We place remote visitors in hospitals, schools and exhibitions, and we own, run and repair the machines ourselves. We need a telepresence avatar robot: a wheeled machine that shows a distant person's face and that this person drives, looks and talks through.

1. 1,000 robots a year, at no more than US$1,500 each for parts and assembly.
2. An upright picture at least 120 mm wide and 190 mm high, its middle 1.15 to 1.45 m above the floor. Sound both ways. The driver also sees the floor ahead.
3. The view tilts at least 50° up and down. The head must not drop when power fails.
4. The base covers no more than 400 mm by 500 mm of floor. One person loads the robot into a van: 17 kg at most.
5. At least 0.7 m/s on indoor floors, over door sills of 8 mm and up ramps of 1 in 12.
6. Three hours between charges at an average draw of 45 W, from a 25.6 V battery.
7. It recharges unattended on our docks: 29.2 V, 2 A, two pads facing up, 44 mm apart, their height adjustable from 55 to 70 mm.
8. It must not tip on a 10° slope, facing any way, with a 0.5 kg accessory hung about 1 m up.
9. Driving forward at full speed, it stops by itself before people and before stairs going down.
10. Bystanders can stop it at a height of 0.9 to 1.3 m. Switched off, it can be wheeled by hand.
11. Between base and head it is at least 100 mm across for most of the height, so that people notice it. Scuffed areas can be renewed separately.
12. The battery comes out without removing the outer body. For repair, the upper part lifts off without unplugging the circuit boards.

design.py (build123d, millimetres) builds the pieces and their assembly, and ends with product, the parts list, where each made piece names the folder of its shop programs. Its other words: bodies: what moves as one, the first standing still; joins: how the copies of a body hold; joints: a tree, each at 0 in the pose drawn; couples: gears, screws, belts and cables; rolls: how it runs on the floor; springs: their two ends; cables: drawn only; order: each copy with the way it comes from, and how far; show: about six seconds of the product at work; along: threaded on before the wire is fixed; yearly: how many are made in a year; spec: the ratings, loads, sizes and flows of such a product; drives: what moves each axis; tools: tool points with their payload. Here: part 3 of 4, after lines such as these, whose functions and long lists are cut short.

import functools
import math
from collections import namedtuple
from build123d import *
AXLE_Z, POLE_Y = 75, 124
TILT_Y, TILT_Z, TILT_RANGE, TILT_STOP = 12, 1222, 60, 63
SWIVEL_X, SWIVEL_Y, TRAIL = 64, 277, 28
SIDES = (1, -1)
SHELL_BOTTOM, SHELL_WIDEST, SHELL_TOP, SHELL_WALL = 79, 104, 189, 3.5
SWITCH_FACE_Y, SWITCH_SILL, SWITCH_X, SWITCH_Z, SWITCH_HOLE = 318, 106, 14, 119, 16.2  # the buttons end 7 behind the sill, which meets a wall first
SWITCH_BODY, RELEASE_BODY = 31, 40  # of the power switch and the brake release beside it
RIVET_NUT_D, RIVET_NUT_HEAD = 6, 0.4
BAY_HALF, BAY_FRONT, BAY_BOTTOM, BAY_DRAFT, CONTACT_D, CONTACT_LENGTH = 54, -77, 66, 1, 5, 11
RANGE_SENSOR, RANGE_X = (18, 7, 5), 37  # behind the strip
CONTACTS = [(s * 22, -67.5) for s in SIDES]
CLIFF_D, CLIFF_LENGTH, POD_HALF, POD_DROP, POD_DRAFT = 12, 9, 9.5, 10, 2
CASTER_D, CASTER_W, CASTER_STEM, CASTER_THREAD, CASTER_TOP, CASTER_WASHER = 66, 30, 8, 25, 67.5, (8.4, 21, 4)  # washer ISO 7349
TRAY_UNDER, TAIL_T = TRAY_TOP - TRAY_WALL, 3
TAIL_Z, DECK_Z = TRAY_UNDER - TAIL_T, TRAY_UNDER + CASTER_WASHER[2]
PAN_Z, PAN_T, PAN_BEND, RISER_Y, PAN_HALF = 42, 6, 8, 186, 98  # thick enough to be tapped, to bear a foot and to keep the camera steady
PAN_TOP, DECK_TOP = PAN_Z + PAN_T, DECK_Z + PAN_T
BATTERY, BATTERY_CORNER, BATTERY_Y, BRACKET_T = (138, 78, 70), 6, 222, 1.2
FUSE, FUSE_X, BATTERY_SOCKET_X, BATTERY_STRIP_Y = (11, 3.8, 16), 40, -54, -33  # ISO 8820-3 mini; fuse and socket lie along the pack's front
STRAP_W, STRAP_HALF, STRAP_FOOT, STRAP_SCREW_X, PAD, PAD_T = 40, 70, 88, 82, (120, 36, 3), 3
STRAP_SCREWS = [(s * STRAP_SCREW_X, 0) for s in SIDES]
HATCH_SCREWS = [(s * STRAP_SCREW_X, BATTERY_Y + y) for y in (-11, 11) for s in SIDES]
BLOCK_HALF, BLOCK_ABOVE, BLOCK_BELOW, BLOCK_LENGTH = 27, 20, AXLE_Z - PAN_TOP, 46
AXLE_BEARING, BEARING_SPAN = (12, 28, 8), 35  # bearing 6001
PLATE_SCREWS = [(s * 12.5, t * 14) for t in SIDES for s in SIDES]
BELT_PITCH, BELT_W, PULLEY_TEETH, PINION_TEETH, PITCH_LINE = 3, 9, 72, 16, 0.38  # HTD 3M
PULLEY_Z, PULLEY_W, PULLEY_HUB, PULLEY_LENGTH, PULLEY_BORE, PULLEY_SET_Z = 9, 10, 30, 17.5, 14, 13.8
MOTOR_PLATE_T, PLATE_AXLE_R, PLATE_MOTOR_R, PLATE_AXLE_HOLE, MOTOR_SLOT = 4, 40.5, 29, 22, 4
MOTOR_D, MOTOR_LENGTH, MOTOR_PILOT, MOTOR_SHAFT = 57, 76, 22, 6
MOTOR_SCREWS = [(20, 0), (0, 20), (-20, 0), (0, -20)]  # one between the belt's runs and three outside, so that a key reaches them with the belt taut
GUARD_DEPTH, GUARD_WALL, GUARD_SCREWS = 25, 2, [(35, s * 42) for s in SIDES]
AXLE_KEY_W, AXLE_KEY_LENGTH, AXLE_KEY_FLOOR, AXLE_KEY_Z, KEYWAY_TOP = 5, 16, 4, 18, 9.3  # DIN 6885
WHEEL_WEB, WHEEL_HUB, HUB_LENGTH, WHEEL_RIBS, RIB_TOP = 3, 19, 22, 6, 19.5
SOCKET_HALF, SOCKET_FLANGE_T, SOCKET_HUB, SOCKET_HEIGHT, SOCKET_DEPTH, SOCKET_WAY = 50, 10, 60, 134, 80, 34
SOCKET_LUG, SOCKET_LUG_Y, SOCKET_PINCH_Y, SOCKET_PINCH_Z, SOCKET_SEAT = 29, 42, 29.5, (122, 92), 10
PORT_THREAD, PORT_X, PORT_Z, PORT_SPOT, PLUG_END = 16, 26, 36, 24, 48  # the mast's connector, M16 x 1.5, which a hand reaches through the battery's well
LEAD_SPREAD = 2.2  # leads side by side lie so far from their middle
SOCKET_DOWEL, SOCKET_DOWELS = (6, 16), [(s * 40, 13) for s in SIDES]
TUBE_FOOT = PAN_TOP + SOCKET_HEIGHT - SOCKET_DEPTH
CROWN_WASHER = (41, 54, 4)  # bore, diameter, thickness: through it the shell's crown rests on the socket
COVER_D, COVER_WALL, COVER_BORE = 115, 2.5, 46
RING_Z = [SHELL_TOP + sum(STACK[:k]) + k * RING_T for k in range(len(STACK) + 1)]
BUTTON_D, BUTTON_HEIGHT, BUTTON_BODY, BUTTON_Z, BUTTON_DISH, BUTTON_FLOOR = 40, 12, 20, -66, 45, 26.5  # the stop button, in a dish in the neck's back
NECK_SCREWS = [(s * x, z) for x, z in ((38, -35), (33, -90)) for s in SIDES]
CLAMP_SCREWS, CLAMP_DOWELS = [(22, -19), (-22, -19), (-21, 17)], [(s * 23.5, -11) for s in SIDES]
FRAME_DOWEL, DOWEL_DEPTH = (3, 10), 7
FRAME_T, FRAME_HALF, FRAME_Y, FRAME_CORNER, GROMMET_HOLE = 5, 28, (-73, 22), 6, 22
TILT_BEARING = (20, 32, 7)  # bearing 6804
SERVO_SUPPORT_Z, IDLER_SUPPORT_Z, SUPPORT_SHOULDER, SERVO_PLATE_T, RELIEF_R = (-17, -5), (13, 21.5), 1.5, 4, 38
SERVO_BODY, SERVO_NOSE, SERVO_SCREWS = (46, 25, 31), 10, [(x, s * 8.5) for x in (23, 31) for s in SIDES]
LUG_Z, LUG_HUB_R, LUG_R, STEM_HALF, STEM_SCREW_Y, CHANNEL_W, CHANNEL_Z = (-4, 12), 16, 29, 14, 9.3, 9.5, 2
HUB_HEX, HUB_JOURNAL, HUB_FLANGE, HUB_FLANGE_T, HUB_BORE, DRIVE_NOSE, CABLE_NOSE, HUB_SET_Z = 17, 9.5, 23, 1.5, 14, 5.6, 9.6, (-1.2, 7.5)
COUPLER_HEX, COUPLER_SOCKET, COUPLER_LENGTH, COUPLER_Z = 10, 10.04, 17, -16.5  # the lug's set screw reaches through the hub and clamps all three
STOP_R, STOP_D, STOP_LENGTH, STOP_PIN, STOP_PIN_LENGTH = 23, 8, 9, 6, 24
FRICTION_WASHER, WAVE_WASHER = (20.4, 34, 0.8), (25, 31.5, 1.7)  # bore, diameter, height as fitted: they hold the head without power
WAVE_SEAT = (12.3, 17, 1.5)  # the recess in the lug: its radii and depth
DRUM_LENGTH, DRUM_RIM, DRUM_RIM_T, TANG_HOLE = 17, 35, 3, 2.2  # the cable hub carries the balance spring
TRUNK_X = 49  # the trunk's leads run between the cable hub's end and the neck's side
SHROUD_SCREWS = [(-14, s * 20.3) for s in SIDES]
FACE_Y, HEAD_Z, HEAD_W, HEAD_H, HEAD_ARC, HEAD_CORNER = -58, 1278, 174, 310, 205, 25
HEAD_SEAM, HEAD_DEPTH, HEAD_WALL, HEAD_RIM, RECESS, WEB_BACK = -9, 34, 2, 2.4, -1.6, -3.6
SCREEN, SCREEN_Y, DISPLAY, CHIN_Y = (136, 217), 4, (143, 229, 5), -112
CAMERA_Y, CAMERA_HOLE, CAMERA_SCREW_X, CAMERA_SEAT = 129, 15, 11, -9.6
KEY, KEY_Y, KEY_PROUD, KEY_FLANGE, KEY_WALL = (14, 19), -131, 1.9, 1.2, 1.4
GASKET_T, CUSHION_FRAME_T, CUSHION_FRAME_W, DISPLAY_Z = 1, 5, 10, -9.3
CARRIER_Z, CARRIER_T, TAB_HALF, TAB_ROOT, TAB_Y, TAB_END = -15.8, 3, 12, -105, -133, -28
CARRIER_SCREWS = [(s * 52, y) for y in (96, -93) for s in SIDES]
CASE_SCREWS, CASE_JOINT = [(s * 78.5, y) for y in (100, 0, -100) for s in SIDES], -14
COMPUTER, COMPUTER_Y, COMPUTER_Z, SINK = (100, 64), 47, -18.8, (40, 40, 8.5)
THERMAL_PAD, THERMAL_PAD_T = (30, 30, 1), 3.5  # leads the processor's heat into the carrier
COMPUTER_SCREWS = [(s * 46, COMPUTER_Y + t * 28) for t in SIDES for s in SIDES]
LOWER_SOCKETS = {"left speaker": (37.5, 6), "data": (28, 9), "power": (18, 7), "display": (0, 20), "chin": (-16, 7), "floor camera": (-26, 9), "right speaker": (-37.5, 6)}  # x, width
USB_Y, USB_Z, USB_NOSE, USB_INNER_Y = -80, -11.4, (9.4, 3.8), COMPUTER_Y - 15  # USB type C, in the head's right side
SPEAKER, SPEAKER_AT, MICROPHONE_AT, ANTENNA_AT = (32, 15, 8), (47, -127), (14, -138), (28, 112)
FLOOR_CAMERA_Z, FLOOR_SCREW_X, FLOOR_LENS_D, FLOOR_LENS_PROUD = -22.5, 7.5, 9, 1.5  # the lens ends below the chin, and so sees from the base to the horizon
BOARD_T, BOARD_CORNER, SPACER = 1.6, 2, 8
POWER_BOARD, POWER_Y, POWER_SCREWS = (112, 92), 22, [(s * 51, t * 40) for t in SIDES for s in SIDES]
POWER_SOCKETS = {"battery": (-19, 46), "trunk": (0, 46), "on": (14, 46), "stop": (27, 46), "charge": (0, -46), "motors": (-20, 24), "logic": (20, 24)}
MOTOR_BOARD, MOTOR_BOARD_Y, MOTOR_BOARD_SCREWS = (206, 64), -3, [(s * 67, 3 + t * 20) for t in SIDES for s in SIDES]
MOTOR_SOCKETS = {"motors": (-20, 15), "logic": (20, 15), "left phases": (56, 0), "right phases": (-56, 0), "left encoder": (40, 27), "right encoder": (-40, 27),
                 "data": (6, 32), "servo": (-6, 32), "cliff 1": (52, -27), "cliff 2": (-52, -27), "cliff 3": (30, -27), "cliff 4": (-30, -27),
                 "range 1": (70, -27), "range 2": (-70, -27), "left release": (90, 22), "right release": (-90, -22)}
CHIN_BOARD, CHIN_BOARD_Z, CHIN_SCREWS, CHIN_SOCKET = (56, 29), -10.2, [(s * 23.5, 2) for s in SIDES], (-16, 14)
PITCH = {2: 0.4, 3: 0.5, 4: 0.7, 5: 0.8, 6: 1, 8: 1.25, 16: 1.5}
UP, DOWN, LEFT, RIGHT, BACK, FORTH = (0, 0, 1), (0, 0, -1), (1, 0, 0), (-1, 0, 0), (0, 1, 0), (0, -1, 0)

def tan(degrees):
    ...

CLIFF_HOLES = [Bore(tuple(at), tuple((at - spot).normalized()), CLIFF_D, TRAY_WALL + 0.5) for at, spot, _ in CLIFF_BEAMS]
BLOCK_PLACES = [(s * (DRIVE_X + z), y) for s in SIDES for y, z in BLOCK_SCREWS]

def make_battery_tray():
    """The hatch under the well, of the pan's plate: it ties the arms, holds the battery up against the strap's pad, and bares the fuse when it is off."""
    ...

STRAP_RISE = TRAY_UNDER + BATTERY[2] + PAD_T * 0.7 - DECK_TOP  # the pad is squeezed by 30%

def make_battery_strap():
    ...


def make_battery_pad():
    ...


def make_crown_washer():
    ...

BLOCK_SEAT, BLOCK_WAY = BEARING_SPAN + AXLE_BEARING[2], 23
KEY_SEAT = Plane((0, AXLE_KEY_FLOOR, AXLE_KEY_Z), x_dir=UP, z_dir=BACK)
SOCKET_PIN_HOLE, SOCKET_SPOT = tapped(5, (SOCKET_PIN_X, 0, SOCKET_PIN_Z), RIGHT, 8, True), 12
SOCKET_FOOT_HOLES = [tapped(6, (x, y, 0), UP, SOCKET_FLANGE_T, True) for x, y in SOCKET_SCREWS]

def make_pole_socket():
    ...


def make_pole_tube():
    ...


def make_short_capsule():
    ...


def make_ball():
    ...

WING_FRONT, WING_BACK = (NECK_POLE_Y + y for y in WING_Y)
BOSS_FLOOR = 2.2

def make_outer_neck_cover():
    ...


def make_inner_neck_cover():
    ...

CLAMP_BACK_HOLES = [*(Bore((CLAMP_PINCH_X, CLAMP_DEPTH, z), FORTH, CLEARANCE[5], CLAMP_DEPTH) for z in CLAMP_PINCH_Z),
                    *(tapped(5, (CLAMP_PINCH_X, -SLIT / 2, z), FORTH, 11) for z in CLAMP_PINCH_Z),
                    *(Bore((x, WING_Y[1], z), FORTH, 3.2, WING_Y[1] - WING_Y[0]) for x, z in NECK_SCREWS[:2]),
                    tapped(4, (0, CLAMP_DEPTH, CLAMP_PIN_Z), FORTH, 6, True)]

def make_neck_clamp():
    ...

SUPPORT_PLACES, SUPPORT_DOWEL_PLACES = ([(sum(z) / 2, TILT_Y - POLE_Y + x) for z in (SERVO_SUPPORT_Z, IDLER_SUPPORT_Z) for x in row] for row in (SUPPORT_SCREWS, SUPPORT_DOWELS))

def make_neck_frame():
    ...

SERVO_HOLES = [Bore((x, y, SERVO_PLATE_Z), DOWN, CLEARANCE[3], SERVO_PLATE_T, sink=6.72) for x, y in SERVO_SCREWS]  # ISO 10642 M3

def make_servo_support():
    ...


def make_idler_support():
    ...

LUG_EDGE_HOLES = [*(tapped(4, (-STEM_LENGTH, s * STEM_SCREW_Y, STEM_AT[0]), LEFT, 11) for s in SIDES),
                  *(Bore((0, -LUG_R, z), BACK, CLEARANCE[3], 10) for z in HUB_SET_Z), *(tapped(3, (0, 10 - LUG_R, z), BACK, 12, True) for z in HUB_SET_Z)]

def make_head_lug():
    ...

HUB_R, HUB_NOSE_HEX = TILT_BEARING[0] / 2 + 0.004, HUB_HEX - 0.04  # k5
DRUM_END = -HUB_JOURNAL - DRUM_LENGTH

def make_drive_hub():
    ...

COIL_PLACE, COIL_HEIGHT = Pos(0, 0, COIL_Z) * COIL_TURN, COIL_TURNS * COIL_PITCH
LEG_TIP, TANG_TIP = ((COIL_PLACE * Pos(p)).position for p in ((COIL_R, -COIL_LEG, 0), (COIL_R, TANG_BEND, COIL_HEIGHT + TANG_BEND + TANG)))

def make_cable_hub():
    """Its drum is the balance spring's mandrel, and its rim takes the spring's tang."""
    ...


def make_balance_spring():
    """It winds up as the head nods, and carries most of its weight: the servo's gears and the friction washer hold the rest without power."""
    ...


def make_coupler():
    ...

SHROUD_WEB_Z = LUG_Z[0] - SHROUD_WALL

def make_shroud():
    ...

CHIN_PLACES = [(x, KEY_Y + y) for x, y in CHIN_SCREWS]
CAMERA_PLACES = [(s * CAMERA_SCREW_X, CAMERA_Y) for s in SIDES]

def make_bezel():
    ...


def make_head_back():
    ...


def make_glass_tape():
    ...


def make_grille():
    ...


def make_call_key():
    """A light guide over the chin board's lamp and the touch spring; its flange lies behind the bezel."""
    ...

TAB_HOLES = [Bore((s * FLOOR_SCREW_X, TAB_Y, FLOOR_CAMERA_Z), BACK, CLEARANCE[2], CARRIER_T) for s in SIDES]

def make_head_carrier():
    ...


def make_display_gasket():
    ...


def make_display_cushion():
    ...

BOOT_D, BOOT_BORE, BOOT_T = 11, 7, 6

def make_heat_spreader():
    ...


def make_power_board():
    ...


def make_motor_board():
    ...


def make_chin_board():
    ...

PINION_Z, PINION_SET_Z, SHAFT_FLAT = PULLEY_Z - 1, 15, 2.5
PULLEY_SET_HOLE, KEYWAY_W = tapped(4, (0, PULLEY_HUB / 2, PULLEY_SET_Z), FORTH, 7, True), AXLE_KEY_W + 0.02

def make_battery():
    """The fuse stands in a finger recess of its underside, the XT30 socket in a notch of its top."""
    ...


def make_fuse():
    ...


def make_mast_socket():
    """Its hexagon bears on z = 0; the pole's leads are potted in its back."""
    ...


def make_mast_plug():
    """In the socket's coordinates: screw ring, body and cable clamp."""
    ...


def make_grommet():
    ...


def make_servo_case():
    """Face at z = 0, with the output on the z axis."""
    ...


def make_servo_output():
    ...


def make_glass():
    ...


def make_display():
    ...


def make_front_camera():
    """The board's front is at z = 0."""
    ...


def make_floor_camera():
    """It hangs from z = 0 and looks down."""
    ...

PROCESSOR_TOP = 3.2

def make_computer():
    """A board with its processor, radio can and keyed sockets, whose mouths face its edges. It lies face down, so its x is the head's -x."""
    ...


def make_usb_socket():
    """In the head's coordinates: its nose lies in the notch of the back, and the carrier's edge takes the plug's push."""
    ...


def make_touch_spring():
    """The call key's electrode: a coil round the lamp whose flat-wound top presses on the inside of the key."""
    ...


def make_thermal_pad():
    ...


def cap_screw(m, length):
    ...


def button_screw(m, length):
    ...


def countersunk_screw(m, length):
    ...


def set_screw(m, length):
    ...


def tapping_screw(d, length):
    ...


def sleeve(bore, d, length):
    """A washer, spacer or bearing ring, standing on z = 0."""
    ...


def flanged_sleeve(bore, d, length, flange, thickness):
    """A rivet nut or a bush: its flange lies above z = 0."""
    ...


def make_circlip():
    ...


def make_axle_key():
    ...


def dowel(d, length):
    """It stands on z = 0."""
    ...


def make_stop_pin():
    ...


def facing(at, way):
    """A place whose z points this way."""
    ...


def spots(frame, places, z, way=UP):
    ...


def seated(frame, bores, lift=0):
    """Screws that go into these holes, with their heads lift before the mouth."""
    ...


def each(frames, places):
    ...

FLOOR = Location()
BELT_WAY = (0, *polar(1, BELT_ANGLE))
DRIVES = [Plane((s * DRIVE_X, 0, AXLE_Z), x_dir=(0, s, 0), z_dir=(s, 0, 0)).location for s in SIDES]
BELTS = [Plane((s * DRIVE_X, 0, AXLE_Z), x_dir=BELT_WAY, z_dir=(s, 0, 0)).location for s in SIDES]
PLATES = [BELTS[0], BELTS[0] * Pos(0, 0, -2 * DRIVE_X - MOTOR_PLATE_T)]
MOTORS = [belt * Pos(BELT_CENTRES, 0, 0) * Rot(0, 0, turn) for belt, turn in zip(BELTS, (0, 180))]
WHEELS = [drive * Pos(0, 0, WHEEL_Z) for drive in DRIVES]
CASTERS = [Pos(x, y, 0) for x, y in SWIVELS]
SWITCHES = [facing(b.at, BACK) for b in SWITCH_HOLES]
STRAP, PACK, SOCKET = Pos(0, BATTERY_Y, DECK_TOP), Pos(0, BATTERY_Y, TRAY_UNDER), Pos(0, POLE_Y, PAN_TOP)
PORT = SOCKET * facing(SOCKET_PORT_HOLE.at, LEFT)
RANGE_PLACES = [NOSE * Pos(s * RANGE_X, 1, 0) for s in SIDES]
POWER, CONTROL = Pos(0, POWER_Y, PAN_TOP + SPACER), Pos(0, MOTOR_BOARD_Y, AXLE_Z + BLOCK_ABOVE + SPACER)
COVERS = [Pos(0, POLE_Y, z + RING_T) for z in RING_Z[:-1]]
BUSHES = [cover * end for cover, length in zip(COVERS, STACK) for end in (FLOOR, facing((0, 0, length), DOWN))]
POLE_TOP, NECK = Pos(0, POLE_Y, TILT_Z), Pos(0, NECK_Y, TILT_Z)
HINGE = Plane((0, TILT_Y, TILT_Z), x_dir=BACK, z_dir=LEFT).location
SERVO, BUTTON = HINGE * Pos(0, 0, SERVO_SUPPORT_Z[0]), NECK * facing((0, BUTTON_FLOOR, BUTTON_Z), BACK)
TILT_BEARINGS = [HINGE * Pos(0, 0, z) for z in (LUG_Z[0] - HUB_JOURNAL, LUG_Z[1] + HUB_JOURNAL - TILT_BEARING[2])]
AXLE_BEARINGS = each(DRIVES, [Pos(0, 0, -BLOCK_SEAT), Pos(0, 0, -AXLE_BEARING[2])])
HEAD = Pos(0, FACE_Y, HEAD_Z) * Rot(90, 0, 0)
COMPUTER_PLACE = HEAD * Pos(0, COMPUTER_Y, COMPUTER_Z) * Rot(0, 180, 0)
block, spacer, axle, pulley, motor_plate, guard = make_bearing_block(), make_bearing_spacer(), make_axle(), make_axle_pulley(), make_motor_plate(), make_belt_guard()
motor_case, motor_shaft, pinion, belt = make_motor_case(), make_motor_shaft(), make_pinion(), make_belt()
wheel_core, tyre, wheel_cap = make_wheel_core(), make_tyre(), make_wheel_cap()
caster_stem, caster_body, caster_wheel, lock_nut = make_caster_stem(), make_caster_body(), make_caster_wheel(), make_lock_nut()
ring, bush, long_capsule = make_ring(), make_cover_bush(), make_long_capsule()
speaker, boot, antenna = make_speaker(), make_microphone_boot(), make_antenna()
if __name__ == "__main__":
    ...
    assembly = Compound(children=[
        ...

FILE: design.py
        Pos(0, 0, TRAY_UNDER - PAN_T) * make_battery_tray(),  # Battery tray-1
        *[p * button_screw(4, 14) for p in spots(FLOOR, HATCH_SCREWS, TRAY_UNDER - PAN_T, DOWN)],  # Hatch screw
        PACK * make_battery(),  # Battery-1
        PACK * Pos(FUSE_X, BATTERY_STRIP_Y, 1) * make_fuse(),  # Main fuse-1
        Pos(0, BATTERY_Y, (TRAY_UNDER + BATTERY[2] + DECK_TOP + STRAP_RISE - PAD_T) / 2) * make_battery_pad(),  # Battery pad-1
        STRAP * make_battery_strap(),  # Battery strap-1
        *[p * button_screw(4, 6) for p in spots(STRAP, STRAP_SCREWS, BRACKET_T)],  # Strap screw
        *[p * caster_stem for p in CASTERS],  # Caster stem
        *[p * caster_body for p in CASTERS],  # Caster body
        *[p * facing((0, TRAIL, CASTER_D / 2), LEFT) * caster_wheel for p in CASTERS],  # Caster wheel
        *[p * Pos(0, 0, TRAY_UNDER) * sleeve(*CASTER_WASHER) for p in CASTERS],  # Caster washer
        *[p * Pos(0, 0, DECK_TOP) * lock_nut for p in CASTERS],  # Caster nut
        POWER * make_power_board(),  # Power board-1
        CONTROL * make_motor_board(),  # Motor board-1
        *[p * sleeve(3.2, 6, SPACER) for p in spots(POWER, POWER_SCREWS, -SPACER) + spots(CONTROL, MOTOR_BOARD_SCREWS, -SPACER)],  # Board spacer
        *[p * button_screw(3, 16) for p in spots(POWER, POWER_SCREWS, BOARD_T) + spots(CONTROL, MOTOR_BOARD_SCREWS, BOARD_T)],  # Board screw

        *[p * block for p in DRIVES],  # Bearing block
        *[p * cap_screw(5, 55) for p in spots(FLOOR, BLOCK_PLACES, AXLE_Z + BLOCK_ABOVE)],  # Block screw
        *[p * sleeve(17.2, *AXLE_BEARING[1:]) for p in AXLE_BEARINGS],  # Axle bearing outer
        *[p * sleeve(AXLE_BEARING[0], 17.1, AXLE_BEARING[2]) for p in AXLE_BEARINGS],  # Axle bearing inner
        *[p * Pos(0, 0, -BEARING_SPAN) * spacer for p in DRIVES],  # Bearing spacer
        *[p * axle for p in DRIVES],  # Axle
        *[p * Pos(0, 0, -BLOCK_SEAT - 1.05) * make_circlip() for p in DRIVES],  # Circlip
        *[p * KEY_SEAT.location * make_axle_key() for p in DRIVES],  # Axle key
        *[p * Pos(0, 0, PULLEY_Z) * pulley for p in DRIVES],  # Axle pulley
        *[p * facing((0, AXLE_KEY_FLOOR + AXLE_KEY_W + 6, PULLEY_Z + PULLEY_SET_Z), BACK) * set_screw(4, 6) for p in DRIVES],  # Pulley set screw
        *[p * motor_plate for p in PLATES],  # Motor plate
        *[p * button_screw(4, 10) for p in each(DRIVES, spots(FLOOR, PLATE_SCREWS, MOTOR_PLATE_T))],  # Plate screw
        *[p * motor_case for p in MOTORS],  # Motor case
        *[p * motor_shaft for p in MOTORS],  # Motor shaft
        *[p * sleeve(4.3, 9, 0.8) for p in each(MOTORS, spots(FLOOR, MOTOR_SCREWS, MOTOR_PLATE_T))],  # Motor washer
        *[p * button_screw(4, 10) for p in each(MOTORS, spots(FLOOR, MOTOR_SCREWS, MOTOR_PLATE_T + 0.8))],  # Motor screw
        *[p * Pos(0, 0, PINION_Z) * pinion for p in MOTORS],  # Pinion
        *[p * facing((0, SHAFT_FLAT + 4, PINION_Z + PINION_SET_Z), BACK) * set_screw(3, 4) for p in MOTORS],  # Pinion set screw
        *[p * Pos(0, 0, PULLEY_Z + (PULLEY_W - BELT_W) / 2) * belt for p in BELTS],  # Belt
        *[p * Pos(0, 0, MOTOR_PLATE_T) * guard for p in BELTS],  # Belt guard
        *[p * button_screw(3, 6) for p in each(BELTS, spots(FLOOR, GUARD_SCREWS, MOTOR_PLATE_T + GUARD_WALL))],  # Guard screw
        *[p * wheel_core for p in WHEELS],  # Wheel core
        *[p * tyre for p in WHEELS],  # Tyre
        *[p * wheel_cap for p in WHEELS],  # Wheel cap
        *[p * Pos(0, 0, HUB_LENGTH) * sleeve(5.3, 18, 1.6) for p in WHEELS],  # Wheel washer
        *[p * Pos(0, 0, HUB_LENGTH + 1.6) * button_screw(5, 12) for p in WHEELS],  # Wheel screw

        SOCKET * make_pole_socket(),  # Pole socket-1
        *[p * dowel(*SOCKET_DOWEL) for p in spots(SOCKET, SOCKET_DOWELS, -PAN_T)],  # Socket dowel
        PORT * make_mast_socket(),  # Mast socket-1
        PORT * make_mast_plug(),  # Mast plug-1
        *[p * cap_screw(6, 16) for p in seated(SOCKET, SOCKET_FOOT_HOLES, PAN_T)],  # Socket screw
        *[SOCKET * facing((SOCKET_SEAT, SOCKET_PINCH_Y, z), LEFT) * cap_screw(6, 20) for z in SOCKET_PINCH_Z],  # Socket pinch screw
        SOCKET * facing(SOCKET_PIN_HOLE.at, LEFT) * button_screw(5, 8),  # Socket pin-1
        Pos(0, POLE_Y, TUBE_FOOT) * make_pole_tube(),  # Pole tube-1
        Pos(0, POLE_Y, (PAN_TOP + SOCKET_HEIGHT + SHELL_TOP - SHELL_WALL - CROWN_WASHER[2]) / 2) * make_crown_washer(),  # Crown washer-1
        *[Pos(0, POLE_Y, z) * ring for z in RING_Z],  # Ring
        COVERS[0] * make_short_capsule(),  # Short capsule-1
        *[p * long_capsule for p in COVERS[1::2]],  # Long capsule
        COVERS[2] * make_ball(),  # Ball-1
        *[p * bush for p in BUSHES],  # Cover bush

        POLE_TOP * make_neck_clamp(),  # Neck clamp-1
        *[p * cap_screw(5, 35) for p in seated(POLE_TOP, CLAMP_BACK_HOLES[:2])],  # Clamp pinch screw
        *[p * button_screw(4, 6) for p in seated(POLE_TOP, CLAMP_BACK_HOLES[-1:])],  # Clamp pin
        POLE_TOP * make_neck_frame(),  # Neck frame-1
        POLE_TOP * make_grommet(),  # Grommet-1
        *[p * button_screw(4, 12) for p in spots(POLE_TOP, CLAMP_SCREWS + SUPPORT_PLACES, FRAME_T)],  # Frame screw
        *[p * dowel(*FRAME_DOWEL) for p in spots(POLE_TOP, SUPPORT_DOWEL_PLACES + CLAMP_DOWELS, FRAME_T, DOWN)],  # Frame dowel
        NECK * make_outer_neck_cover(),  # Outer neck cover-1
        NECK * make_inner_neck_cover(),  # Inner neck cover-1
        *[NECK * facing((x, WING_BACK + BOSS_FLOOR, z), BACK) * tapping_screw(2.9, 16) for x, z in NECK_SCREWS[:2]],  # Upper neck screw
        *[NECK * facing((x, WING_FRONT + BOSS_FLOOR, z), BACK) * tapping_screw(2.9, 9.5) for x, z in NECK_SCREWS[2:]],  # Lower neck screw
        HINGE * make_servo_support(),  # Servo support-1
        HINGE * make_idler_support(),  # Idler support-1
        *[p * sleeve(23.9, *TILT_BEARING[1:]) for p in TILT_BEARINGS],  # Tilt bearing outer
        *[p * sleeve(TILT_BEARING[0], 23.8, TILT_BEARING[2]) for p in TILT_BEARINGS],  # Tilt bearing inner
        SERVO * make_servo_case(),  # Servo case-1
        SERVO * make_servo_output(),  # Servo output-1
        *[p * countersunk_screw(3, 8) for p in seated(HINGE, SERVO_HOLES)],  # Servo screw
        HINGE * Pos(0, 0, COUPLER_Z) * make_coupler(),  # Coupler-1
        HINGE * Pos(0, 0, COUPLER_Z + COUPLER_LENGTH) * sleeve(3.2, 9, 0.8),  # Coupler washer-1
        HINGE * Pos(0, 0, COUPLER_Z + COUPLER_LENGTH + 0.8) * button_screw(3, 20),  # Coupler screw-1
        HINGE * Pos(0, 0, LUG_Z[0]) * make_drive_hub(),  # Drive hub-1
        HINGE * Pos(0, 0, LUG_Z[1]) * Rot(180, 0, 0) * make_cable_hub(),  # Cable hub-1
        HINGE * Pos(0, 0, LUG_Z[1] - DRUM_END + DRUM_RIM_T) * flanged_sleeve(12.2, HUB_BORE - 0.06, HUB_JOURNAL, 17, 1),  # Cable bush-1
        HINGE * make_head_lug(),  # Head lug-1
        HINGE * Pos(0, 0, LUG_Z[1] - WAVE_SEAT[2]) * sleeve(*WAVE_WASHER),  # Wave washer-1
        HINGE * Pos(0, 0, IDLER_SUPPORT_Z[0] - FRICTION_WASHER[2]) * sleeve(*FRICTION_WASHER),  # Friction washer-1
        HINGE * facing((0, -COUPLER_HEX / 2 - 12, HUB_SET_Z[0]), FORTH) * set_screw(3, 12),  # Coupler set screw-1
        HINGE * facing((0, -HUB_NOSE_HEX / 2 - 8, HUB_SET_Z[1]), FORTH) * set_screw(3, 8),  # Hub set screw-1
        HINGE * make_shroud(),  # Shroud-1
        *[p * button_screw(3, 8) for p in spots(HINGE, SHROUD_SCREWS, SHROUD_WEB_Z, DOWN)],  # Shroud screw
        HINGE * Pos(STOP_R, 0, IDLER_SUPPORT_Z[0] - STOP_LENGTH) * sleeve(STOP_PIN - 0.3, STOP_D, STOP_LENGTH),  # Stop buffer-1
        HINGE * Pos(STOP_R, 0, IDLER_SUPPORT_Z[0] - STOP_LENGTH - 0.5 + STOP_PIN_LENGTH) * make_stop_pin(),  # Stop pin-1
        HINGE * COIL_PLACE * make_balance_spring(),  # Balance spring-1

        HEAD * make_head_back(),  # Head back-1
        HEAD * make_head_carrier(),  # Head carrier-1
        *[p * tapping_screw(2.9, 9.5) for p in spots(HEAD, CARRIER_SCREWS, CARRIER_Z + CARRIER_T)],  # Carrier screw
        *[p * button_screw(4, 10) for p in seated(HINGE, LUG_EDGE_HOLES[:2], CARRIER_T)],  # Lug screw
        *[p * sleeve(3, 4.2, 6) for p in spots(HEAD, COMPUTER_SCREWS, CARRIER_Z + CARRIER_T, DOWN)],  # Standoff
        HEAD * Pos(0, COMPUTER_Y, (CARRIER_Z + COMPUTER_Z - THERMAL_PAD_T) / 2) * make_thermal_pad(),  # Thermal pad-1
        COMPUTER_PLACE * make_computer(),  # Computer-1
        COMPUTER_PLACE * Pos(0, 0, PROCESSOR_TOP) * make_heat_spreader(),  # Heat spreader-1
        *[p * button_screw(3, 6) for p in spots(HEAD, COMPUTER_SCREWS, COMPUTER_Z - BOARD_T, DOWN)],  # Computer screw
        HEAD * Pos(0, TAB_Y, FLOOR_CAMERA_Z) * Rot(-90, 0, 0) * make_floor_camera(),  # Floor camera-1
        *[HEAD * facing(Vector(b.at) + (0, CARRIER_T, 0), BACK) * cap_screw(2, 6) for b in TAB_HOLES],  # Floor camera screw
        *[HEAD * Pos(s * ANTENNA_AT[0], ANTENNA_AT[1], HEAD_WALL - HEAD_DEPTH) * antenna for s in SIDES],  # Antenna
        HEAD * make_usb_socket(),  # USB socket-1
        HEAD * make_bezel(),  # Bezel-1
        *[p * tapping_screw(2.9, 9.5) for p in spots(HEAD, CASE_SCREWS, CASE_JOINT - BOSS_FLOOR, DOWN)],  # Case screw
        HEAD * Pos(0, 0, RECESS) * make_glass_tape(),  # Glass tape-1
        HEAD * make_glass(),  # Cover glass-1
        HEAD * make_grille(),  # Grille-1
        HEAD * make_call_key(),  # Call key-1
        HEAD * Pos(0, SCREEN_Y, (WEB_BACK + DISPLAY_Z + DISPLAY[2] - GASKET_T) / 2) * make_display_gasket(),  # Display gasket-1
        HEAD * Pos(0, SCREEN_Y, DISPLAY_Z) * make_display(),  # Display-1
        HEAD * Pos(0, SCREEN_Y, (DISPLAY_Z + CARRIER_Z + CARRIER_T - CUSHION_FRAME_T) / 2) * make_display_cushion(),  # Display cushion-1
        HEAD * Pos(0, CAMERA_Y, CAMERA_SEAT) * make_front_camera(),  # Front camera-1
        HEAD * Pos(0, KEY_Y, CHIN_BOARD_Z) * make_chin_board(),  # Chin board-1
        HEAD * Pos(0, KEY_Y, CHIN_BOARD_Z + BOARD_T) * make_touch_spring(),  # Touch spring-1
        *[p * tapping_screw(2.2, 6.5) for p in spots(HEAD, CAMERA_PLACES, CAMERA_SEAT - 1, DOWN) + spots(HEAD, CHIN_PLACES, CHIN_BOARD_Z, DOWN)],  # Small screw
        *[HEAD * Pos(s * MICROPHONE_AT[0], MICROPHONE_AT[1], (WEB_BACK + CHIN_BOARD_Z + BOARD_T - BOOT_T) / 2) * boot for s in SIDES],  # Microphone boot
        *[HEAD * Pos(s * SPEAKER_AT[0], SPEAKER_AT[1], WEB_BACK) * speaker for s in SIDES],  # Speaker
    ])


# ---- The product

IVORY, BLUE, CYAN, CHARCOAL, BLACK = "#f1dccf plastic", "#2b46b0 plastic", "#00c6ee plastic", "#3c3c3c plastic", "#242426 plastic"


def made(name, material, finish):
    return name, {"folder": name.lower().replace(" ", "_"), "material": material, "finish": finish}


def unit(name, sold_as, material, finish, grams, **more):
    return name, {"bought": sold_as, "material": material, "finish": finish, "grams": grams, **more}


def thread(d, start, end, male=False, pitch=None):
    return {"male": male, "d": d, "pitch": pitch or PITCH[d], "from": start, "to": end}


def copies(name, *numbers):
    return [f"{name}-{k}" for k in numbers or (1,)]


def run(name, count, first=1):
    return copies(name, *range(first, first + count))


def put(names, way=UP, travel=60, **more):
    return {"put": names, "from": way, "travel": travel, **more}


def group(name, steps, way=UP, travel=60):
    return [{"group": name, "steps": steps}, put(["@" + name], way, travel)]


def lead(d, finish, corners, head_from=None):
    """A cable along straight runs, bent round each corner; from the corner head_from on it moves with the head."""
    points, through = [Vector(p) for p in corners], []
    ways = [(b - a).normalized() for a, b in zip(points, points[1:])]
    stations = [(0, points[0], ways[0])]
    for k, (p, a, b) in enumerate(zip(points[1:], ways, ways[1:]), 1):
        reach = 3.25 * d * tan(a.get_angle(b) / 2)
        stations += [(k, p - a * reach, a), (k, p + b * reach, b)]
    for k, p, way in [*stations, (len(ways), points[-1], ways[-1])]:
        through.append(["head" if head_from is not None and k >= head_from else "frame", [round(v, 2) for v in p], [round(v, 4) for v in way]])
    return {"d": d, "finish": finish, "through": through}


def head_lead(d, finish, corners):
    return lead(d, finish, [(HEAD * Pos(p)).position for p in corners], 0)


def power_socket(name, height=3.5, back=0):
    x, y = POWER_SOCKETS[name]
    return (POWER * Pos(x, y + back, BOARD_T + height)).position


def motor_socket(name, height=6, back=0):
    x, y = MOTOR_SOCKETS[name]
    return (CONTROL * Pos(x, y + back, BOARD_T + height)).position


def motor_lead(k, z, d, name, reach):
    start, bend = ((MOTORS[k] * Pos(0, MOTOR_D / 2 + 3 + out, z - MOTOR_LENGTH)).position for out in (0, reach))
    end = motor_socket(name, 9 if d > 3 else 4.3)
    return lead(d, "black rubber", [start, bend, (end.X, end.Y, bend.Z), end])


def mast_lead(d, finish, start, side, row):
    """From a board, ahead of the socket's flange, to the back of the mast's plug."""
    end = (PORT * Pos(0, 0, PLUG_END)).position + Vector(0, side, row) * LEAD_SPREAD
    x, last = end.X + 16 + side * LEAD_SPREAD, Vector(start[-1])
    return lead(d, finish, [*start, (x, last.Y, last.Z), (x, end.Y, end.Z), end])

def up_the_pole(side, row, x, y, top):
    """From the back of the mast's socket."""
    start = (PORT * Pos(0, 0, -9)).position + Vector(0, side, row) * LEAD_SPREAD
    return [start, (x, POLE_Y + y, start.Z), (x, POLE_Y + y, top)]


def trunk(d, rise, offset, rise_x, socket):
    """Up the pole, over the neck frame, through the cable hub and the lug, to the computer.
    It is threaded from below: its upper plug, a JST PH of 8 x 4.5 at most, passes the hub's bush and the lug's channel."""
    z, bend_x, inside, socket_x, (x, _, top) = TILT_Z + offset, CHANNEL_Z + 4.5, FACE_Y - SOCKET_DEPTH_Z, LOWER_SOCKETS[socket][0], rise[-1]
    corners = [*rise, (x, 98, top), (TRUNK_X, 60, z + 9), (TRUNK_X, TILT_Y - 0.5, z), (bend_x, TILT_Y + 3, z), (bend_x, inside, z),
               (rise_x, inside, z), (rise_x, inside, TILT_Z + 24), (socket_x, inside, HEAD_Z - 4), (socket_x, inside, HEAD_Z + COMPUTER_BOTTOM)]
    return lead(d, "black rubber", corners, len(rise) + 3)


def chin_lead(d, finish, start, socket):
    """Up between display and carrier, and through the carrier's window, where it is plugged in before the face is closed."""
    x, z = LOWER_SOCKETS[socket][0], DISPLAY_Z - 1.2
    return head_lead(d, finish, [*((x, *p) for p in start), (x, -20, z), (x, 0, SOCKET_DEPTH_Z), (x, COMPUTER_BOTTOM, SOCKET_DEPTH_Z)])


def switch_lead(d, start, switch, depth, z=0):
    """Round the battery to the back of a switch in the tail, where it is plugged in through the battery's well."""
    end, last = (switch * Pos(0, 0, -depth)).position + Vector(0, 0, z), Vector(start[-1])
    y = end.Y - 3.3 * d
    return lead(d, "black rubber", [*start, (last.X, y, end.Z), (end.X, y, end.Z), end])


def release_lead(side, s):
    """Over the motor, clear of the mast's way up."""
    start = motor_socket(f"{side} release", 9)
    return switch_lead(4, [start, (start.X, start.Y, 142), (s * 84, 150, 142), (s * 78, 215, SWITCH_Z + 8)], SWITCHES[1], RELEASE_BODY, s * LEAD_SPREAD)


def range_lead(k):
    start, end = (RANGE_PLACES[k] * Pos(0, 0, -RANGE_SENSOR[2])).position, motor_socket(f"range {k + 1}", 4.3)
    return lead(2.5, "grey rubber", [start, (start.X, -39, start.Z), (start.X, -39, 134), (end.X, end.Y, 134), end])


def cliff_lead(k):
    start, (x, y, z) = (Vector(CLIFF_HOLES[k].at) + Vector(CLIFF_HOLES[k].along) * (CLIFF_LENGTH + out) for out in (0, 17))
    end = motor_socket(f"cliff {k + 1}", 4.3)
    over = [(x, y, z), (x, y, 126), (end.X, end.Y, 126)] if y < 0 else [(x, y, z), (x, y, 150), (x, 40, 150), (50, -22, 142), (end.X, end.Y, 140)]
    return lead(2.5, "grey rubber", [start, *over, end])


def board_link(d, name, height):
    a, b = power_socket(name, height), motor_socket(name, height)
    return lead(d, "black rubber", [a, (a.X, a.Y, 138), (b.X, b.Y, 138), b])


def drive_steps(k):
    side, (out, inward) = k + 1, ((LEFT, RIGHT), (RIGHT, LEFT))[k]
    up_front = (0, -BELT_WAY[2], BELT_WAY[1])
    return group(f"drive {side}", [
        put(copies("Bearing block", side)),
        *group(f"axle {side}", [put(copies("Axle", side)), put([f"Axle bearing {ring}-{2 * k + 2}" for ring in ("outer", "inner")], inward), put(copies("Bearing spacer", side), inward),
                                put([f"Axle bearing {ring}-{2 * k + 1}" for ring in ("outer", "inner")], inward), put(copies("Circlip", side), inward)], out),
        put(copies("Motor plate", side), out, 80), put(run("Plate screw", 4, 4 * k + 1), out), put(copies("Axle key", side)),
        put(copies("Axle pulley", side), out), put(copies("Pulley set screw", side)),
        put([f"Motor case-{side}", f"Motor shaft-{side}"], inward),
        put(copies("Pinion", side), out), put(copies("Pinion set screw", side), up_front),
        {"put": copies("Belt", side), "in_place": "wound"},  # an endless belt, slipped over the pulleys before the motor is drawn back in its slots
        put(run("Motor washer", 4, 4 * k + 1), out), put(run("Motor screw", 4, 4 * k + 1), out),
        put(copies("Belt guard", side), out), put(run("Guard screw", 2, 2 * k + 1), out)], UP, 140)


def wheel_steps(k):
    side, out = k + 1, (LEFT, RIGHT)[k]
    return [*group(f"wheel {side}", [put(copies("Wheel core", side)), {"put": copies("Tyre", side), "in_place": "poured"}], out),  # the tyre is injected round the core
            put(copies("Wheel washer", side), out), put(copies("Wheel screw", side), out), put(copies("Wheel cap", side), out)]


def cover_steps(k, cover):
    return [put(copies("Ring", k + 1), UP, TILT_Z - RING_Z[k] + 20),
            *group(f"cover {k + 1}", [put([cover]), put(copies("Cover bush", 2 * k + 1), DOWN), put(copies("Cover bush", 2 * k + 2))], UP, TILT_Z - RING_Z[k] + 20)]


COVER_COPIES = ("Short capsule-1", "Long capsule-1", "Ball-1", "Long capsule-2")
COMPUTER_BOTTOM, COMPUTER_TOP, SOCKET_DEPTH_Z = COMPUTER_Y - COMPUTER[1] / 2, COMPUTER_Y + COMPUTER[1] / 2, COMPUTER_Z - 3.7
MOTOR_NAME = "brushless motor 24 V 40 W, 0.35 N m at 2 A, 0.7 N m at 4 A, 2 ohm, with Hall sensors and 12-bit magnetic encoder for 3.3 V"
SERVO_NAME = "bus servo 12 V 10 W, steel gears 345:1, 1.6 N m rated, 4.9 N m stall, 0.25 N m to turn unpowered, with absolute magnetic encoder"
CASTER_NAME = "twin-wheel swivel caster 66 mm, M8 x 25 stem, 30 kg"
SIDE_NAMES = ("left", "right")
STANDARD = {  # the metric screws of drives, pole and hinge have a locking patch
    "Shell screw": "ISO7380 M4x12", "Tray screw": "ISO7380 M4x10", "Strap screw": "ISO7380 M4x6", "Hatch screw": "ISO7380 M4x14", "Caster nut": "ISO7040 M8", "Contact nut": "ISO4035 M5",
    "Board screw": "ISO7380 M3x16", "Block screw": "ISO4762 M5x55", "Axle bearing outer": "BEARING 6001", "Axle bearing inner": "BEARING 6001", "Pulley set screw": "ISO4026 M4x6",
    "Plate screw": "ISO7380 M4x10", "Motor washer": "ISO7089 M4", "Motor screw": "ISO7380 M4x10", "Pinion set screw": "ISO4026 M3x4", "Guard screw": "ISO7380 M3x6",
    "Wheel screw": "ISO7380 M5x12", "Socket screw": "ISO4762 M6x16", "Socket pinch screw": "ISO4762 M6x20", "Socket pin": "ISO7380 M5x8",
    "Clamp pinch screw": "ISO4762 M5x35", "Clamp pin": "ISO7380 M4x6", "Frame screw": "ISO7380 M4x12", "Upper neck screw": "TAPPING 2.9x16", "Lower neck screw": "TAPPING 2.9x9.5",
    "Tilt bearing outer": "BEARING 6804", "Tilt bearing inner": "BEARING 6804", "Servo screw": "ISO10642 M3x8", "Coupler screw": "ISO7380 M3x20",
    "Coupler set screw": "ISO4026 M3x12", "Socket dowel": "ISO2338 6x16", "Frame dowel": "ISO2338 3x10",
    "Hub set screw": "ISO4026 M3x8", "Shroud screw": "ISO7380 M3x8", "Carrier screw": "TAPPING 2.9x9.5", "Lug screw": "ISO7380 M4x10",
    "Standoff": "STANDOFF M3x6", "Computer screw": "ISO7380 M3x6", "Floor camera screw": "ISO4762 M2x6", "Case screw": "TAPPING 2.9x9.5", "Small screw": "TAPPING 2.2x6.5"}

product = {
    "name": "Telepresence avatar robot",
    "yearly": 1000,
    "pieces": dict([
        made("Base shell", "HDPE", IVORY), made("Undertray", "ABS", BLACK), made("Nose window", "acrylic", "#4a4650 plastic"),
        made("Chassis pan", "mild steel S235", "black paint"), made("Tail plate", "mild steel S235", "black paint"),
        made("Battery tray", "mild steel S235", "black paint"), made("Battery strap", "steel DC01", "black paint"),
        made("Battery pad", "foam", "black foam"), made("Crown washer", "rubber EPDM", "black rubber"),
        made("Bearing block", "aluminium 6061-T6", "aluminium"), made("Bearing spacer", "aluminium 6061-T6", "aluminium"), made("Axle", "steel C45", "blackened steel"),
        made("Motor plate", "aluminium 6061-T6", "aluminium"), made("Belt guard", "ABS", BLACK),
        made("Wheel core", "PA6-GF30", CHARCOAL), made("Tyre", "TPU", CHARCOAL), made("Wheel cap", "ABS", CHARCOAL),
        made("Pole socket", "aluminium A356", "aluminium"), made("Pole tube", "aluminium 6063-T6", "aluminium"), made("Ring", "aluminium 6061-T6", "aluminium"),
        made("Short capsule", "HDPE", BLUE), made("Long capsule", "HDPE", BLUE), made("Ball", "HDPE", CYAN), made("Cover bush", "TPE", BLACK),
        made("Neck clamp", "aluminium 6061-T6", "aluminium"), made("Neck frame", "aluminium 6061-T6", "aluminium"),
        made("Outer neck cover", "PC-ABS", IVORY), made("Inner neck cover", "PC-ABS", IVORY),
        made("Servo support", "aluminium 6061-T6", "aluminium"), made("Idler support", "aluminium 6061-T6", "aluminium"), made("Head lug", "aluminium 6061-T6", "black anodised aluminium"),
        made("Drive hub", "aluminium 6061-T6", "aluminium"), made("Cable hub", "aluminium 6061-T6", "aluminium"), made("Coupler", "free-cutting steel 11SMnPb30", "blackened steel"),
        made("Balance spring", "spring steel", "steel"),
        made("Shroud", "ABS", CHARCOAL), made("Head back", "PC-ABS", CHARCOAL), made("Head carrier", "aluminium 5052-H32", "aluminium"), made("Bezel", "PC-ABS", BLACK),
        made("Grille", "PC-ABS", CHARCOAL), made("Call key", "PC", "#0f86dc plastic"), made("Heat spreader", "aluminium 6063-T6", "aluminium"),
        made("Glass tape", "foam", "black foam"), made("Display gasket", "foam", "black foam"), made("Display cushion", "foam", "black foam"), made("Microphone boot", "rubber EPDM", "black rubber"),
        made("Power board", "FR4", "green plastic"), made("Motor board", "FR4", "green plastic"), made("Chin board", "FR4", "green plastic"),
        unit("Motor case", MOTOR_NAME, "steel", "blackened steel", 560, threads=[thread(4, (x, y, 0), (x, y, -8)) for x, y in MOTOR_SCREWS]),
        unit("Motor shaft", MOTOR_NAME, "steel", "steel", 190),
        unit("Pinion", "timing pulley HTD 3M, 16 teeth, flanged, bore 6", "aluminium", "aluminium", 7, threads=[thread(3, (0, 7, PINION_SET_Z), (0, 3, PINION_SET_Z))]),
        unit("Axle pulley", "timing pulley HTD 3M, 72 teeth, bore 14 H7 with keyway", "aluminium", "aluminium", 85,
             threads=[thread(4, PULLEY_SET_HOLE.at, (0, KEYWAY_TOP, PULLEY_SET_Z))]),
        unit("Belt", "timing belt HTD 282-3M-9", "rubber", "black rubber", 7),
        unit("Circlip", "circlip DIN 471, 12 x 1", "spring steel", "blackened steel", 0.5, flexible=True),
        unit("Axle key", "parallel key DIN 6885 A 5 x 5 x 16", "steel", "steel", 3),
        unit("Wheel washer", "washer ISO 7094, 5", "steel", "zinc steel", 3), unit("Coupler washer", "washer ISO 7093, 3", "steel", "zinc steel", 0.4),
        unit("Caster stem", CASTER_NAME, "steel", "zinc steel", 30, threads=[thread(CASTER_STEM, (0, 0, TAIL_Z), (0, 0, TAIL_Z + CASTER_THREAD), True)]),
        unit("Caster washer", "heavy washer ISO 7349, 8", "steel", "zinc steel", 9),
        unit("Caster body", CASTER_NAME, "PA6", CHARCOAL, 30), unit("Caster wheel", CASTER_NAME, "TPU", CHARCOAL, 95),
        unit("Battery", "LiFePO4 battery pack 25.6 V 6 Ah, with protection board, thermistor, thermal fuse, blade fuse holder and XT30 socket", "ABS", "#2a5c9c plastic", 1400),
        unit("Main fuse", "mini blade fuse 15 A 32 V", "PA6", "#2f7fd0 plastic", 0.6),
        unit("Stop switch", "latching push switch 16 mm, red 40 mm mushroom head, opens, 36 V 2 A", "PA6", "#c0281e plastic", 18, threads=[thread(16, (0, 0, 0), (0, 0, -9), True, 1)]),
        unit("Release switch", "latching push switch 16 mm, yellow, 5 break contacts, 30 V 5 A", "PA6", "#e0b020 plastic", 20, threads=[thread(16, (0, 0, 0), (0, 0, -14), True, 1)]),
        unit("Mast socket", "circular panel socket M16, 12 poles, 3 A, with potted leads", "brass", "nickel", 16,
             threads=[thread(PORT_THREAD, (0, 0, 0), (0, 0, -9), True), thread(PORT_THREAD, (0, 0, 3), (0, 0, 11), True, 0.75)]),
        unit("Mast plug", "circular plug M16, 12 poles, 3 A, keyed, with screw ring and cable clamp", "brass", "nickel", 30, threads=[thread(PORT_THREAD, (0, 0, 4), (0, 0, 11), False, 0.75)]),
        unit("Range sensor", "time-of-flight range sensor 3.3 V 0.3 W, 8 x 8 zones over 60 x 60 degrees, range 3.5 m, with adhesive gasket", "ABS", BLACK, 1),
        unit("Power switch", "latching push switch 16 mm, 36 V 2 A", "stainless steel 304", "stainless steel", 16, threads=[thread(16, (0, 0, 0), (0, 0, -14), True, 1)]),
        unit("Switch nut", "panel nut M16 x 1", "brass", "nickel", 3, threads=[thread(16, (0, 0, 0), (0, 0, 3), False, 1)]),
        unit("Rivet nut", "knurled rivet nut M4, small head", "steel", "zinc steel", 1.2, threads=[thread(4, (0, 0, RIVET_NUT_HEAD), (0, 0, -9))]),
        unit("Cliff sensor", "infrared distance sensor 3.3 V 0.1 W, range 400 mm, flanged, 12 mm", "ABS", BLACK, 3),
        unit("Charge contact", "sprung charging contact 30 V 3 A, M5 stud", "brass", "nickel", 2, threads=[thread(CONTACT_D, (0, 0, 0), (0, 0, CONTACT_LENGTH), True)]),
        unit("Board spacer", "spacer 6 x 3.2 x 8", "PA6", "white plastic", 0.2),
        unit("Grommet", "rubber grommet 16 x 22 x 5", "rubber", "black rubber", 2),
        unit("Cable bush", "nylon cable bushing for a 14 mm hole", "PA6", BLACK, 0.5),
        unit("Stop pin", "hardened dowel pin ISO 8734, 6 x 24", "steel", "steel", 5), unit("Stop buffer", "rubber sleeve for a 6 mm pin, 8 x 9", "rubber", "black rubber", 0.3),
        unit("Wave washer", "wave washer 25 x 31.5, 0.4 thick, 70 N at a height of 1.7", "spring steel", "steel", 0.9),
        unit("Friction washer", "nylon washer 20.4 x 34 x 0.8", "PA6", "white plastic", 0.5),
        unit("Servo case", SERVO_NAME, "aluminium", "#202020 plastic", 68, threads=[thread(3, (x, y, 0), (x, y, -5.5)) for x, y in SERVO_SCREWS]),
        unit("Servo output", SERVO_NAME, "steel", "steel", 7, threads=[thread(3, (0, 0, 4.5), (0, 0, -4))]),
        unit("Cover glass", "toughened cover glass 1.1 mm, cut to shape", "glass", "clear", 117),
        unit("Display", "LCD module 10.1 inch 1200 x 1920, 3.3 V 3 W", "glass", "#93adc2 plastic", 190),
        unit("Front camera", "camera module full HD, 110 degrees, 3.3 V 0.5 W", "ABS", "#77777c plastic", 5),
        unit("Floor camera", "fisheye camera module, 180 degrees, 3.3 V 0.4 W", "ABS", BLACK, 3, threads=[thread(2, (s * FLOOR_SCREW_X, 0, 0), (s * FLOOR_SCREW_X, 0, -4)) for s in SIDES]),
        unit("Speaker", "boxed speaker 8 ohm 2 W, with adhesive gasket", "ABS", BLACK, 9),
        unit("Computer", "computer module 12 V 8 W, with Wi-Fi, audio amplifier and RS-485", "FR4", "#1d5c38 plastic", 60),
        unit("Thermal pad", "self-adhesive thermal gap pad 30 x 30 x 3.5, 3 W/mK", "silicone", "grey rubber", 9),
        unit("USB socket", "USB type C socket 5 V 1.5 A, moulded on its lead", "PA6", BLACK, 3),
        unit("Touch spring", "touch-key spring 10 x 12 free, 0.5 tinned wire, flat-wound top", "spring steel", "tin", 0.4, flexible=True),
        unit("Antenna", "self-adhesive Wi-Fi antenna", "FR4", BLACK, 1),
        *((name, {"bought": size}) for name, size in STANDARD.items())]),
    "bodies": {
        "frame": ["Chassis pan-1"],
        **{f"{side} wheel": [*(f"{name}-{k + 1}" for name in ("Axle", "Circlip", "Axle key", "Axle pulley", "Pulley set screw", "Wheel core", "Tyre", "Wheel cap", "Wheel washer", "Wheel screw")),
                             *run("Axle bearing inner", 2, 2 * k + 1)] for k, side in enumerate(SIDE_NAMES)},
        **{f"{side} rotor": [f"{name}-{k + 1}" for name in ("Motor shaft", "Pinion", "Pinion set screw")] for k, side in enumerate(SIDE_NAMES)},
        **{f"{side} caster": copies("Caster body", k + 1) for k, side in enumerate(SIDE_NAMES)},
        **{f"{side} caster wheel": copies("Caster wheel", k + 1) for k, side in enumerate(SIDE_NAMES)},
        "head": [c for name, count in (
            ("Head lug", 1), ("Wave washer", 1), ("Drive hub", 1), ("Cable hub", 1), ("Cable bush", 1), ("Hub set screw", 1), ("Coupler set screw", 1), ("Tilt bearing inner", 2), ("Servo output", 1), ("Coupler", 1), ("Coupler washer", 1), ("Coupler screw", 1),
            ("Shroud", 1), ("Shroud screw", 2), ("Head back", 1), ("Head carrier", 1), ("Carrier screw", 4), ("Lug screw", 2), ("Standoff", 4), ("Thermal pad", 1), ("Computer", 1), ("Heat spreader", 1),
            ("Computer screw", 4), ("Floor camera", 1), ("Floor camera screw", 2), ("Antenna", 2), ("USB socket", 1), ("Bezel", 1), ("Case screw", 6), ("Glass tape", 1), ("Cover glass", 1), ("Grille", 1), ("Call key", 1),
            ("Display gasket", 1), ("Display", 1), ("Display cushion", 1), ("Front camera", 1), ("Chin board", 1), ("Touch spring", 1), ("Small screw", 4), ("Microphone boot", 2), ("Speaker", 2)) for c in run(name, count)]},
    "joins": [
        *([c, "Base shell-1", "crimp"] for c in run("Rivet nut", 6)),  # each bulges behind the wall when it is set
        *([c, "Undertray-1", "glue"] for c in [*run("Cliff sensor", 4), "Nose window-1"]), *([c, "Nose window-1", "glue"] for c in run("Range sensor", 2)), ["Main fuse-1", "Battery-1", "press"],
        *([f"Axle bearing inner-{k + 1}", f"Axle-{k // 2 + 1}", "press"] for k in range(4)),  # the outer rings slide into their H7 seat, and the motor plate shuts them in
        *([f"Tyre-{k}", f"Wheel core-{k}", "overmould"] for k in (1, 2)), *([f"Wheel cap-{k}", f"Wheel core-{k}", "snap"] for k in (1, 2)),
        ["Pole socket-1", "Pole tube-1", "clamp"], ["Neck clamp-1", "Pole tube-1", "clamp"], *([c, "Pole socket-1", "press"] for c in run("Socket dowel", 2)),
        *([c, ("Servo support-1", "Idler support-1", "Neck clamp-1")[k // 2], "press"] for k, c in enumerate(run("Frame dowel", 6))),
        *([f"Cover bush-{k + 1}", COVER_COPIES[k // 2], "press"] for k in range(8)),
        ["Tilt bearing outer-1", "Servo support-1", "press"], ["Tilt bearing outer-2", "Idler support-1", "press"],
        ["Tilt bearing inner-1", "Drive hub-1", "press"], ["Tilt bearing inner-2", "Cable hub-1", "press"], ["Cable bush-1", "Cable hub-1", "glue"],
        ["Wave washer-1", "Head lug-1", "glue"], ["Friction washer-1", "Idler support-1", "glue"],  # a drop under one wave, so that steel slides on nylon only
        ["Stop pin-1", "Idler support-1", "press"], ["Stop buffer-1", "Stop pin-1", "press"],
        *([c, "Head carrier-1", "press"] for c in run("Standoff", 4)), ["Thermal pad-1", "Head carrier-1", "glue"], ["Heat spreader-1", "Computer-1", "glue"],
        *([c, "Head back-1", "glue"] for c in [*run("Antenna", 2), "USB socket-1"]), ["Touch spring-1", "Chin board-1", "solder"],
        *([c, "Bezel-1", "glue"] for c in ["Glass tape-1", "Grille-1", "Display gasket-1", *run("Speaker", 2), *run("Microphone boot", 2)]),
        ["Cover glass-1", "Glass tape-1", "glue"], ["Display-1", "Display gasket-1", "glue"], ["Display cushion-1", "Display-1", "glue"], ["Battery pad-1", "Battery strap-1", "glue"]],
    "joints": [
        *({"name": f"{side} wheel", "type": "hinge", "on": "frame", "moves": f"{side} wheel", "at": p.position, "axis": LEFT} for side, p in zip(SIDE_NAMES, DRIVES)),
        *({"name": f"{side} rotor", "type": "hinge", "on": "frame", "moves": f"{side} rotor", "at": p.position, "axis": LEFT} for side, p in zip(SIDE_NAMES, MOTORS)),
        *({"name": f"{side} swivel", "type": "hinge", "on": "frame", "moves": f"{side} caster", "at": (s * SWIVEL_X, SWIVEL_Y, 70), "axis": UP} for side, s in zip(SIDE_NAMES, SIDES)),
        *({"name": f"{side} caster wheel", "type": "hinge", "on": f"{side} caster", "moves": f"{side} caster wheel", "at": (s * SWIVEL_X, SWIVEL_Y + TRAIL, CASTER_D / 2), "axis": LEFT}
          for side, s in zip(SIDE_NAMES, SIDES)),
        {"name": "tilt", "type": "hinge", "on": "frame", "moves": "head", "at": HINGE.position, "axis": LEFT, "range": [-TILT_RANGE, TILT_RANGE]}],
    "springs": [{"copy": "Balance spring-1", "from": ["frame", (HINGE * Pos(LEG_TIP)).position], "to": ["head", (HINGE * Pos(TANG_TIP)).position]}],
    "couples": [{"follows": f"{side} rotor", "drive": f"{side} wheel", "between": [f"Pinion-{k}", f"Axle pulley-{k}"], "belt": f"Belt-{k}"} for k, side in enumerate(SIDE_NAMES, 1)],
    "rolls": {"along": FORTH, "wheels": [[f"{side} {joint}", f"{name}-{k}"] for joint, name in (("wheel", "Tyre"), ("caster wheel", "Caster wheel")) for k, side in enumerate(SIDE_NAMES, 1)]},
    #   Forward: the range sensors slow it from 1 m before an obstacle and stop it 150 short. The peak is for door sills, for 0.3 s; a stall that lasts longer drops the latch.
    #   Backward: 0.25 m/s and 0.3 N m a wheel, beyond what the measured slope asks. That push, 8 N, makes 10 N m on the neck's back and 6 on a table's edge.
    #     It stops in 25; the rear cliff sensors warn 105 behind the trailing casters.
    #   A lean of 2 degrees against the floor under it (the inertial sensor's interrupt) takes the torque off, so that the casters come down again.
    # Stopped, at fault or without power, the brake relays close each motor on three resistors of 0.47 ohm, 5 W: 75 N for each m/s, a stop in 160 from full speed
    "drives": [
        *({"joint": f"{side} wheel", "by": [f"Motor case-{k}", f"Motor shaft-{k}"], "rated": 1.5, "peak": 3, "speed": 535, "brake": False} for k, side in enumerate(SIDE_NAMES, 1)),  # the controller's limit, 0.7 m/s; the motors could do 612
        {"joint": "tilt", "by": ["Servo case-1", "Servo output-1"], "rated": 1.6, "peak": 4.9, "speed": 60, "brake": False}],  # its torque limit is set to 1.6, to spare fingers
    "tools": [{"on": "Front camera-1", "at": (HEAD * Pos(0, CAMERA_Y, 0)).position, "payload_kg": 0},
              {"on": "Long capsule-2", "at": (0, POLE_Y - COVER_D / 2, RING_Z[-1] - 100), "payload_kg": 0.5}],
    # Rails, all from the 25.6 V battery through the 15 A fuse in its underside and the main relay, which the power switch closes:
    #   25.6 V 8 A peak, through the stop relay: the motor board's two DRV8312 drivers (each limited to 4.1 A), by the motor link. A resistor precharges this rail before
    #     the relay closes, and a 30 V suppressor clamps it. From it, 12 V 1 A on the motor board feeds the drivers' gates and nothing else.
    #   12 V 3 A: the computer, by the trunk's power lead. The computer feeds display, cameras, speakers, USB socket and chin board by their own leads.
    #   12 V 3 A, through the stop relay and a 3 A fuse: the tilt servo alone, by the logic link and the servo lead.
    #   25.6 V through a 1 A fuse, by the logic link, and from it 3.3 V 0.45 A on the motor board: controller, watchdog, latch, inertial sensor and, through a 0.75 A fuse,
    #     Hall sensors and encoders (encoder leads), four cliff sensors (cliff leads) and two range sensors (range leads).
    #   29.2 V 2 A from the dock: the two contacts, through a 3 A fuse, a diode and the main fuse, to the battery.
    #   25.6 V through a 0.5 A fuse and the power switch, by its lead: the main relay's coil.
    #   25.6 V through a 1 A fuse and the stop switch, by its lead up the pole: the stop relay's coil and, by the logic link and the release switch (release leads),
    #     the two brake relays. A transistor holds them on only while the latch is set, which a driver's fault, a lost gate supply, the watchdog or a reset drops.
    # The pole's four leads (power, data, servo, stop) part at the mast's plug, whose clamp takes their pull.
    "cables": [
        lead(5, "red rubber", [power_socket("battery", 5), power_socket("battery", 5, 14), (-58, 96, 64), (-58, 150, 64), (BATTERY_SOCKET_X, 150, 160),
                               *((PACK * Pos(BATTERY_SOCKET_X, BATTERY_STRIP_Y, BATTERY[2] + z)).position for z in (14, -12))]),
        switch_lead(3, [power_socket("on"), power_socket("on", back=13), (72, 81, 56), (72, 164, 56), (82, 170, 110)], SWITCHES[0], SWITCH_BODY),
        *(release_lead(side, s) for side, s in zip(SIDE_NAMES, SIDES)),
        *(lead(2.5, colour, [(x, y + CONTACT_D / 2, BAY_BOTTOM + 8), (x, y + 15, BAY_BOTTOM + 8), power_socket("charge", back=-14) + Vector(x / 16, 0, 0), power_socket("charge") + Vector(x / 16, 0, 0)])
          for (x, y), colour in zip(CONTACTS, ("red rubber", "black rubber"))),
        board_link(5, "motors", 9), board_link(4, "logic", 7),
        *(motor_lead(k, 15, 4, f"{side} phases", 20) for k, side in enumerate(SIDE_NAMES)),
        *(motor_lead(k, 6, 3, f"{side} encoder", 16) for k, side in enumerate(SIDE_NAMES)),
        *(cliff_lead(k) for k in range(4)), *(range_lead(k) for k in range(2)),
        mast_lead(4, "black rubber", [power_socket("trunk"), power_socket("trunk", back=16.5), (44, 84.5, 66)], -1, -1),
        mast_lead(3, "red rubber", [power_socket("stop"), power_socket("stop", back=10)], 1, -1),
        mast_lead(4, "black rubber", [motor_socket("data", 2.2), motor_socket("data", 2.2, 22), (6, 80, 73)], 1, 1),
        mast_lead(3, "grey rubber", [motor_socket("servo", 3), motor_socket("servo", 3, 30), (-6, 85, 76)], -1, 1),
        trunk(4, up_the_pole(-1, -1, 0, -5.4, 1241), LEAD_SPREAD, 33.5, "power"),
        trunk(4, up_the_pole(1, 1, 3.5, -1, 1236), -LEAD_SPREAD, 39, "data"),
        lead(3, "grey rubber", [*up_the_pole(1, -1, -4.8, -1, 1234), (-4.8, 100, 1234), (-27, 80, 1230), (-27, TILT_Y + SERVO_BODY[0] - SERVO_NOSE, 1230)]),
        lead(3, "red rubber", [*up_the_pole(-1, 1, -1, -1.5, BUTTON.position.Z), (BUTTON * Pos(0, 0, -BUTTON_BODY)).position]),  # with 80 of slack, to plug it in before the cover goes on
        head_lead(0.4, "orange plastic", [(0, -12, DISPLAY_Z), (0, -12, SOCKET_DEPTH_Z), (0, COMPUTER_BOTTOM, SOCKET_DEPTH_Z)]),
        head_lead(0.4, "orange plastic", [(0, CAMERA_Y, CAMERA_SEAT - 1), (0, CAMERA_Y, SOCKET_DEPTH_Z), (0, COMPUTER_TOP, SOCKET_DEPTH_Z)]),
        head_lead(0.4, "orange plastic", [(-11, TAB_Y - 2.5, SOCKET_DEPTH_Z), (-26, TAB_Y - 2.5, SOCKET_DEPTH_Z), (-26, COMPUTER_BOTTOM, SOCKET_DEPTH_Z)]),
        chin_lead(0.4, "white plastic", [(KEY_Y + CHIN_SOCKET[1], -7.6), (-114, -7.6), (-114, DISPLAY_Z - 1.2)], "chin"),
        *(chin_lead(2, "red rubber", [(SPEAKER_AT[1] + SPEAKER[1] / 2, DISPLAY_Z - 1.2)], f"{side} speaker") for side in SIDE_NAMES),
        head_lead(2, "black rubber", [(-75, USB_Y, USB_Z - 2.9), (-75, USB_Y, SOCKET_DEPTH_Z), (-59, USB_Y + 20, SOCKET_DEPTH_Z), (-59, USB_INNER_Y, SOCKET_DEPTH_Z), (-COMPUTER[0] / 2, USB_INNER_Y, SOCKET_DEPTH_Z)]),
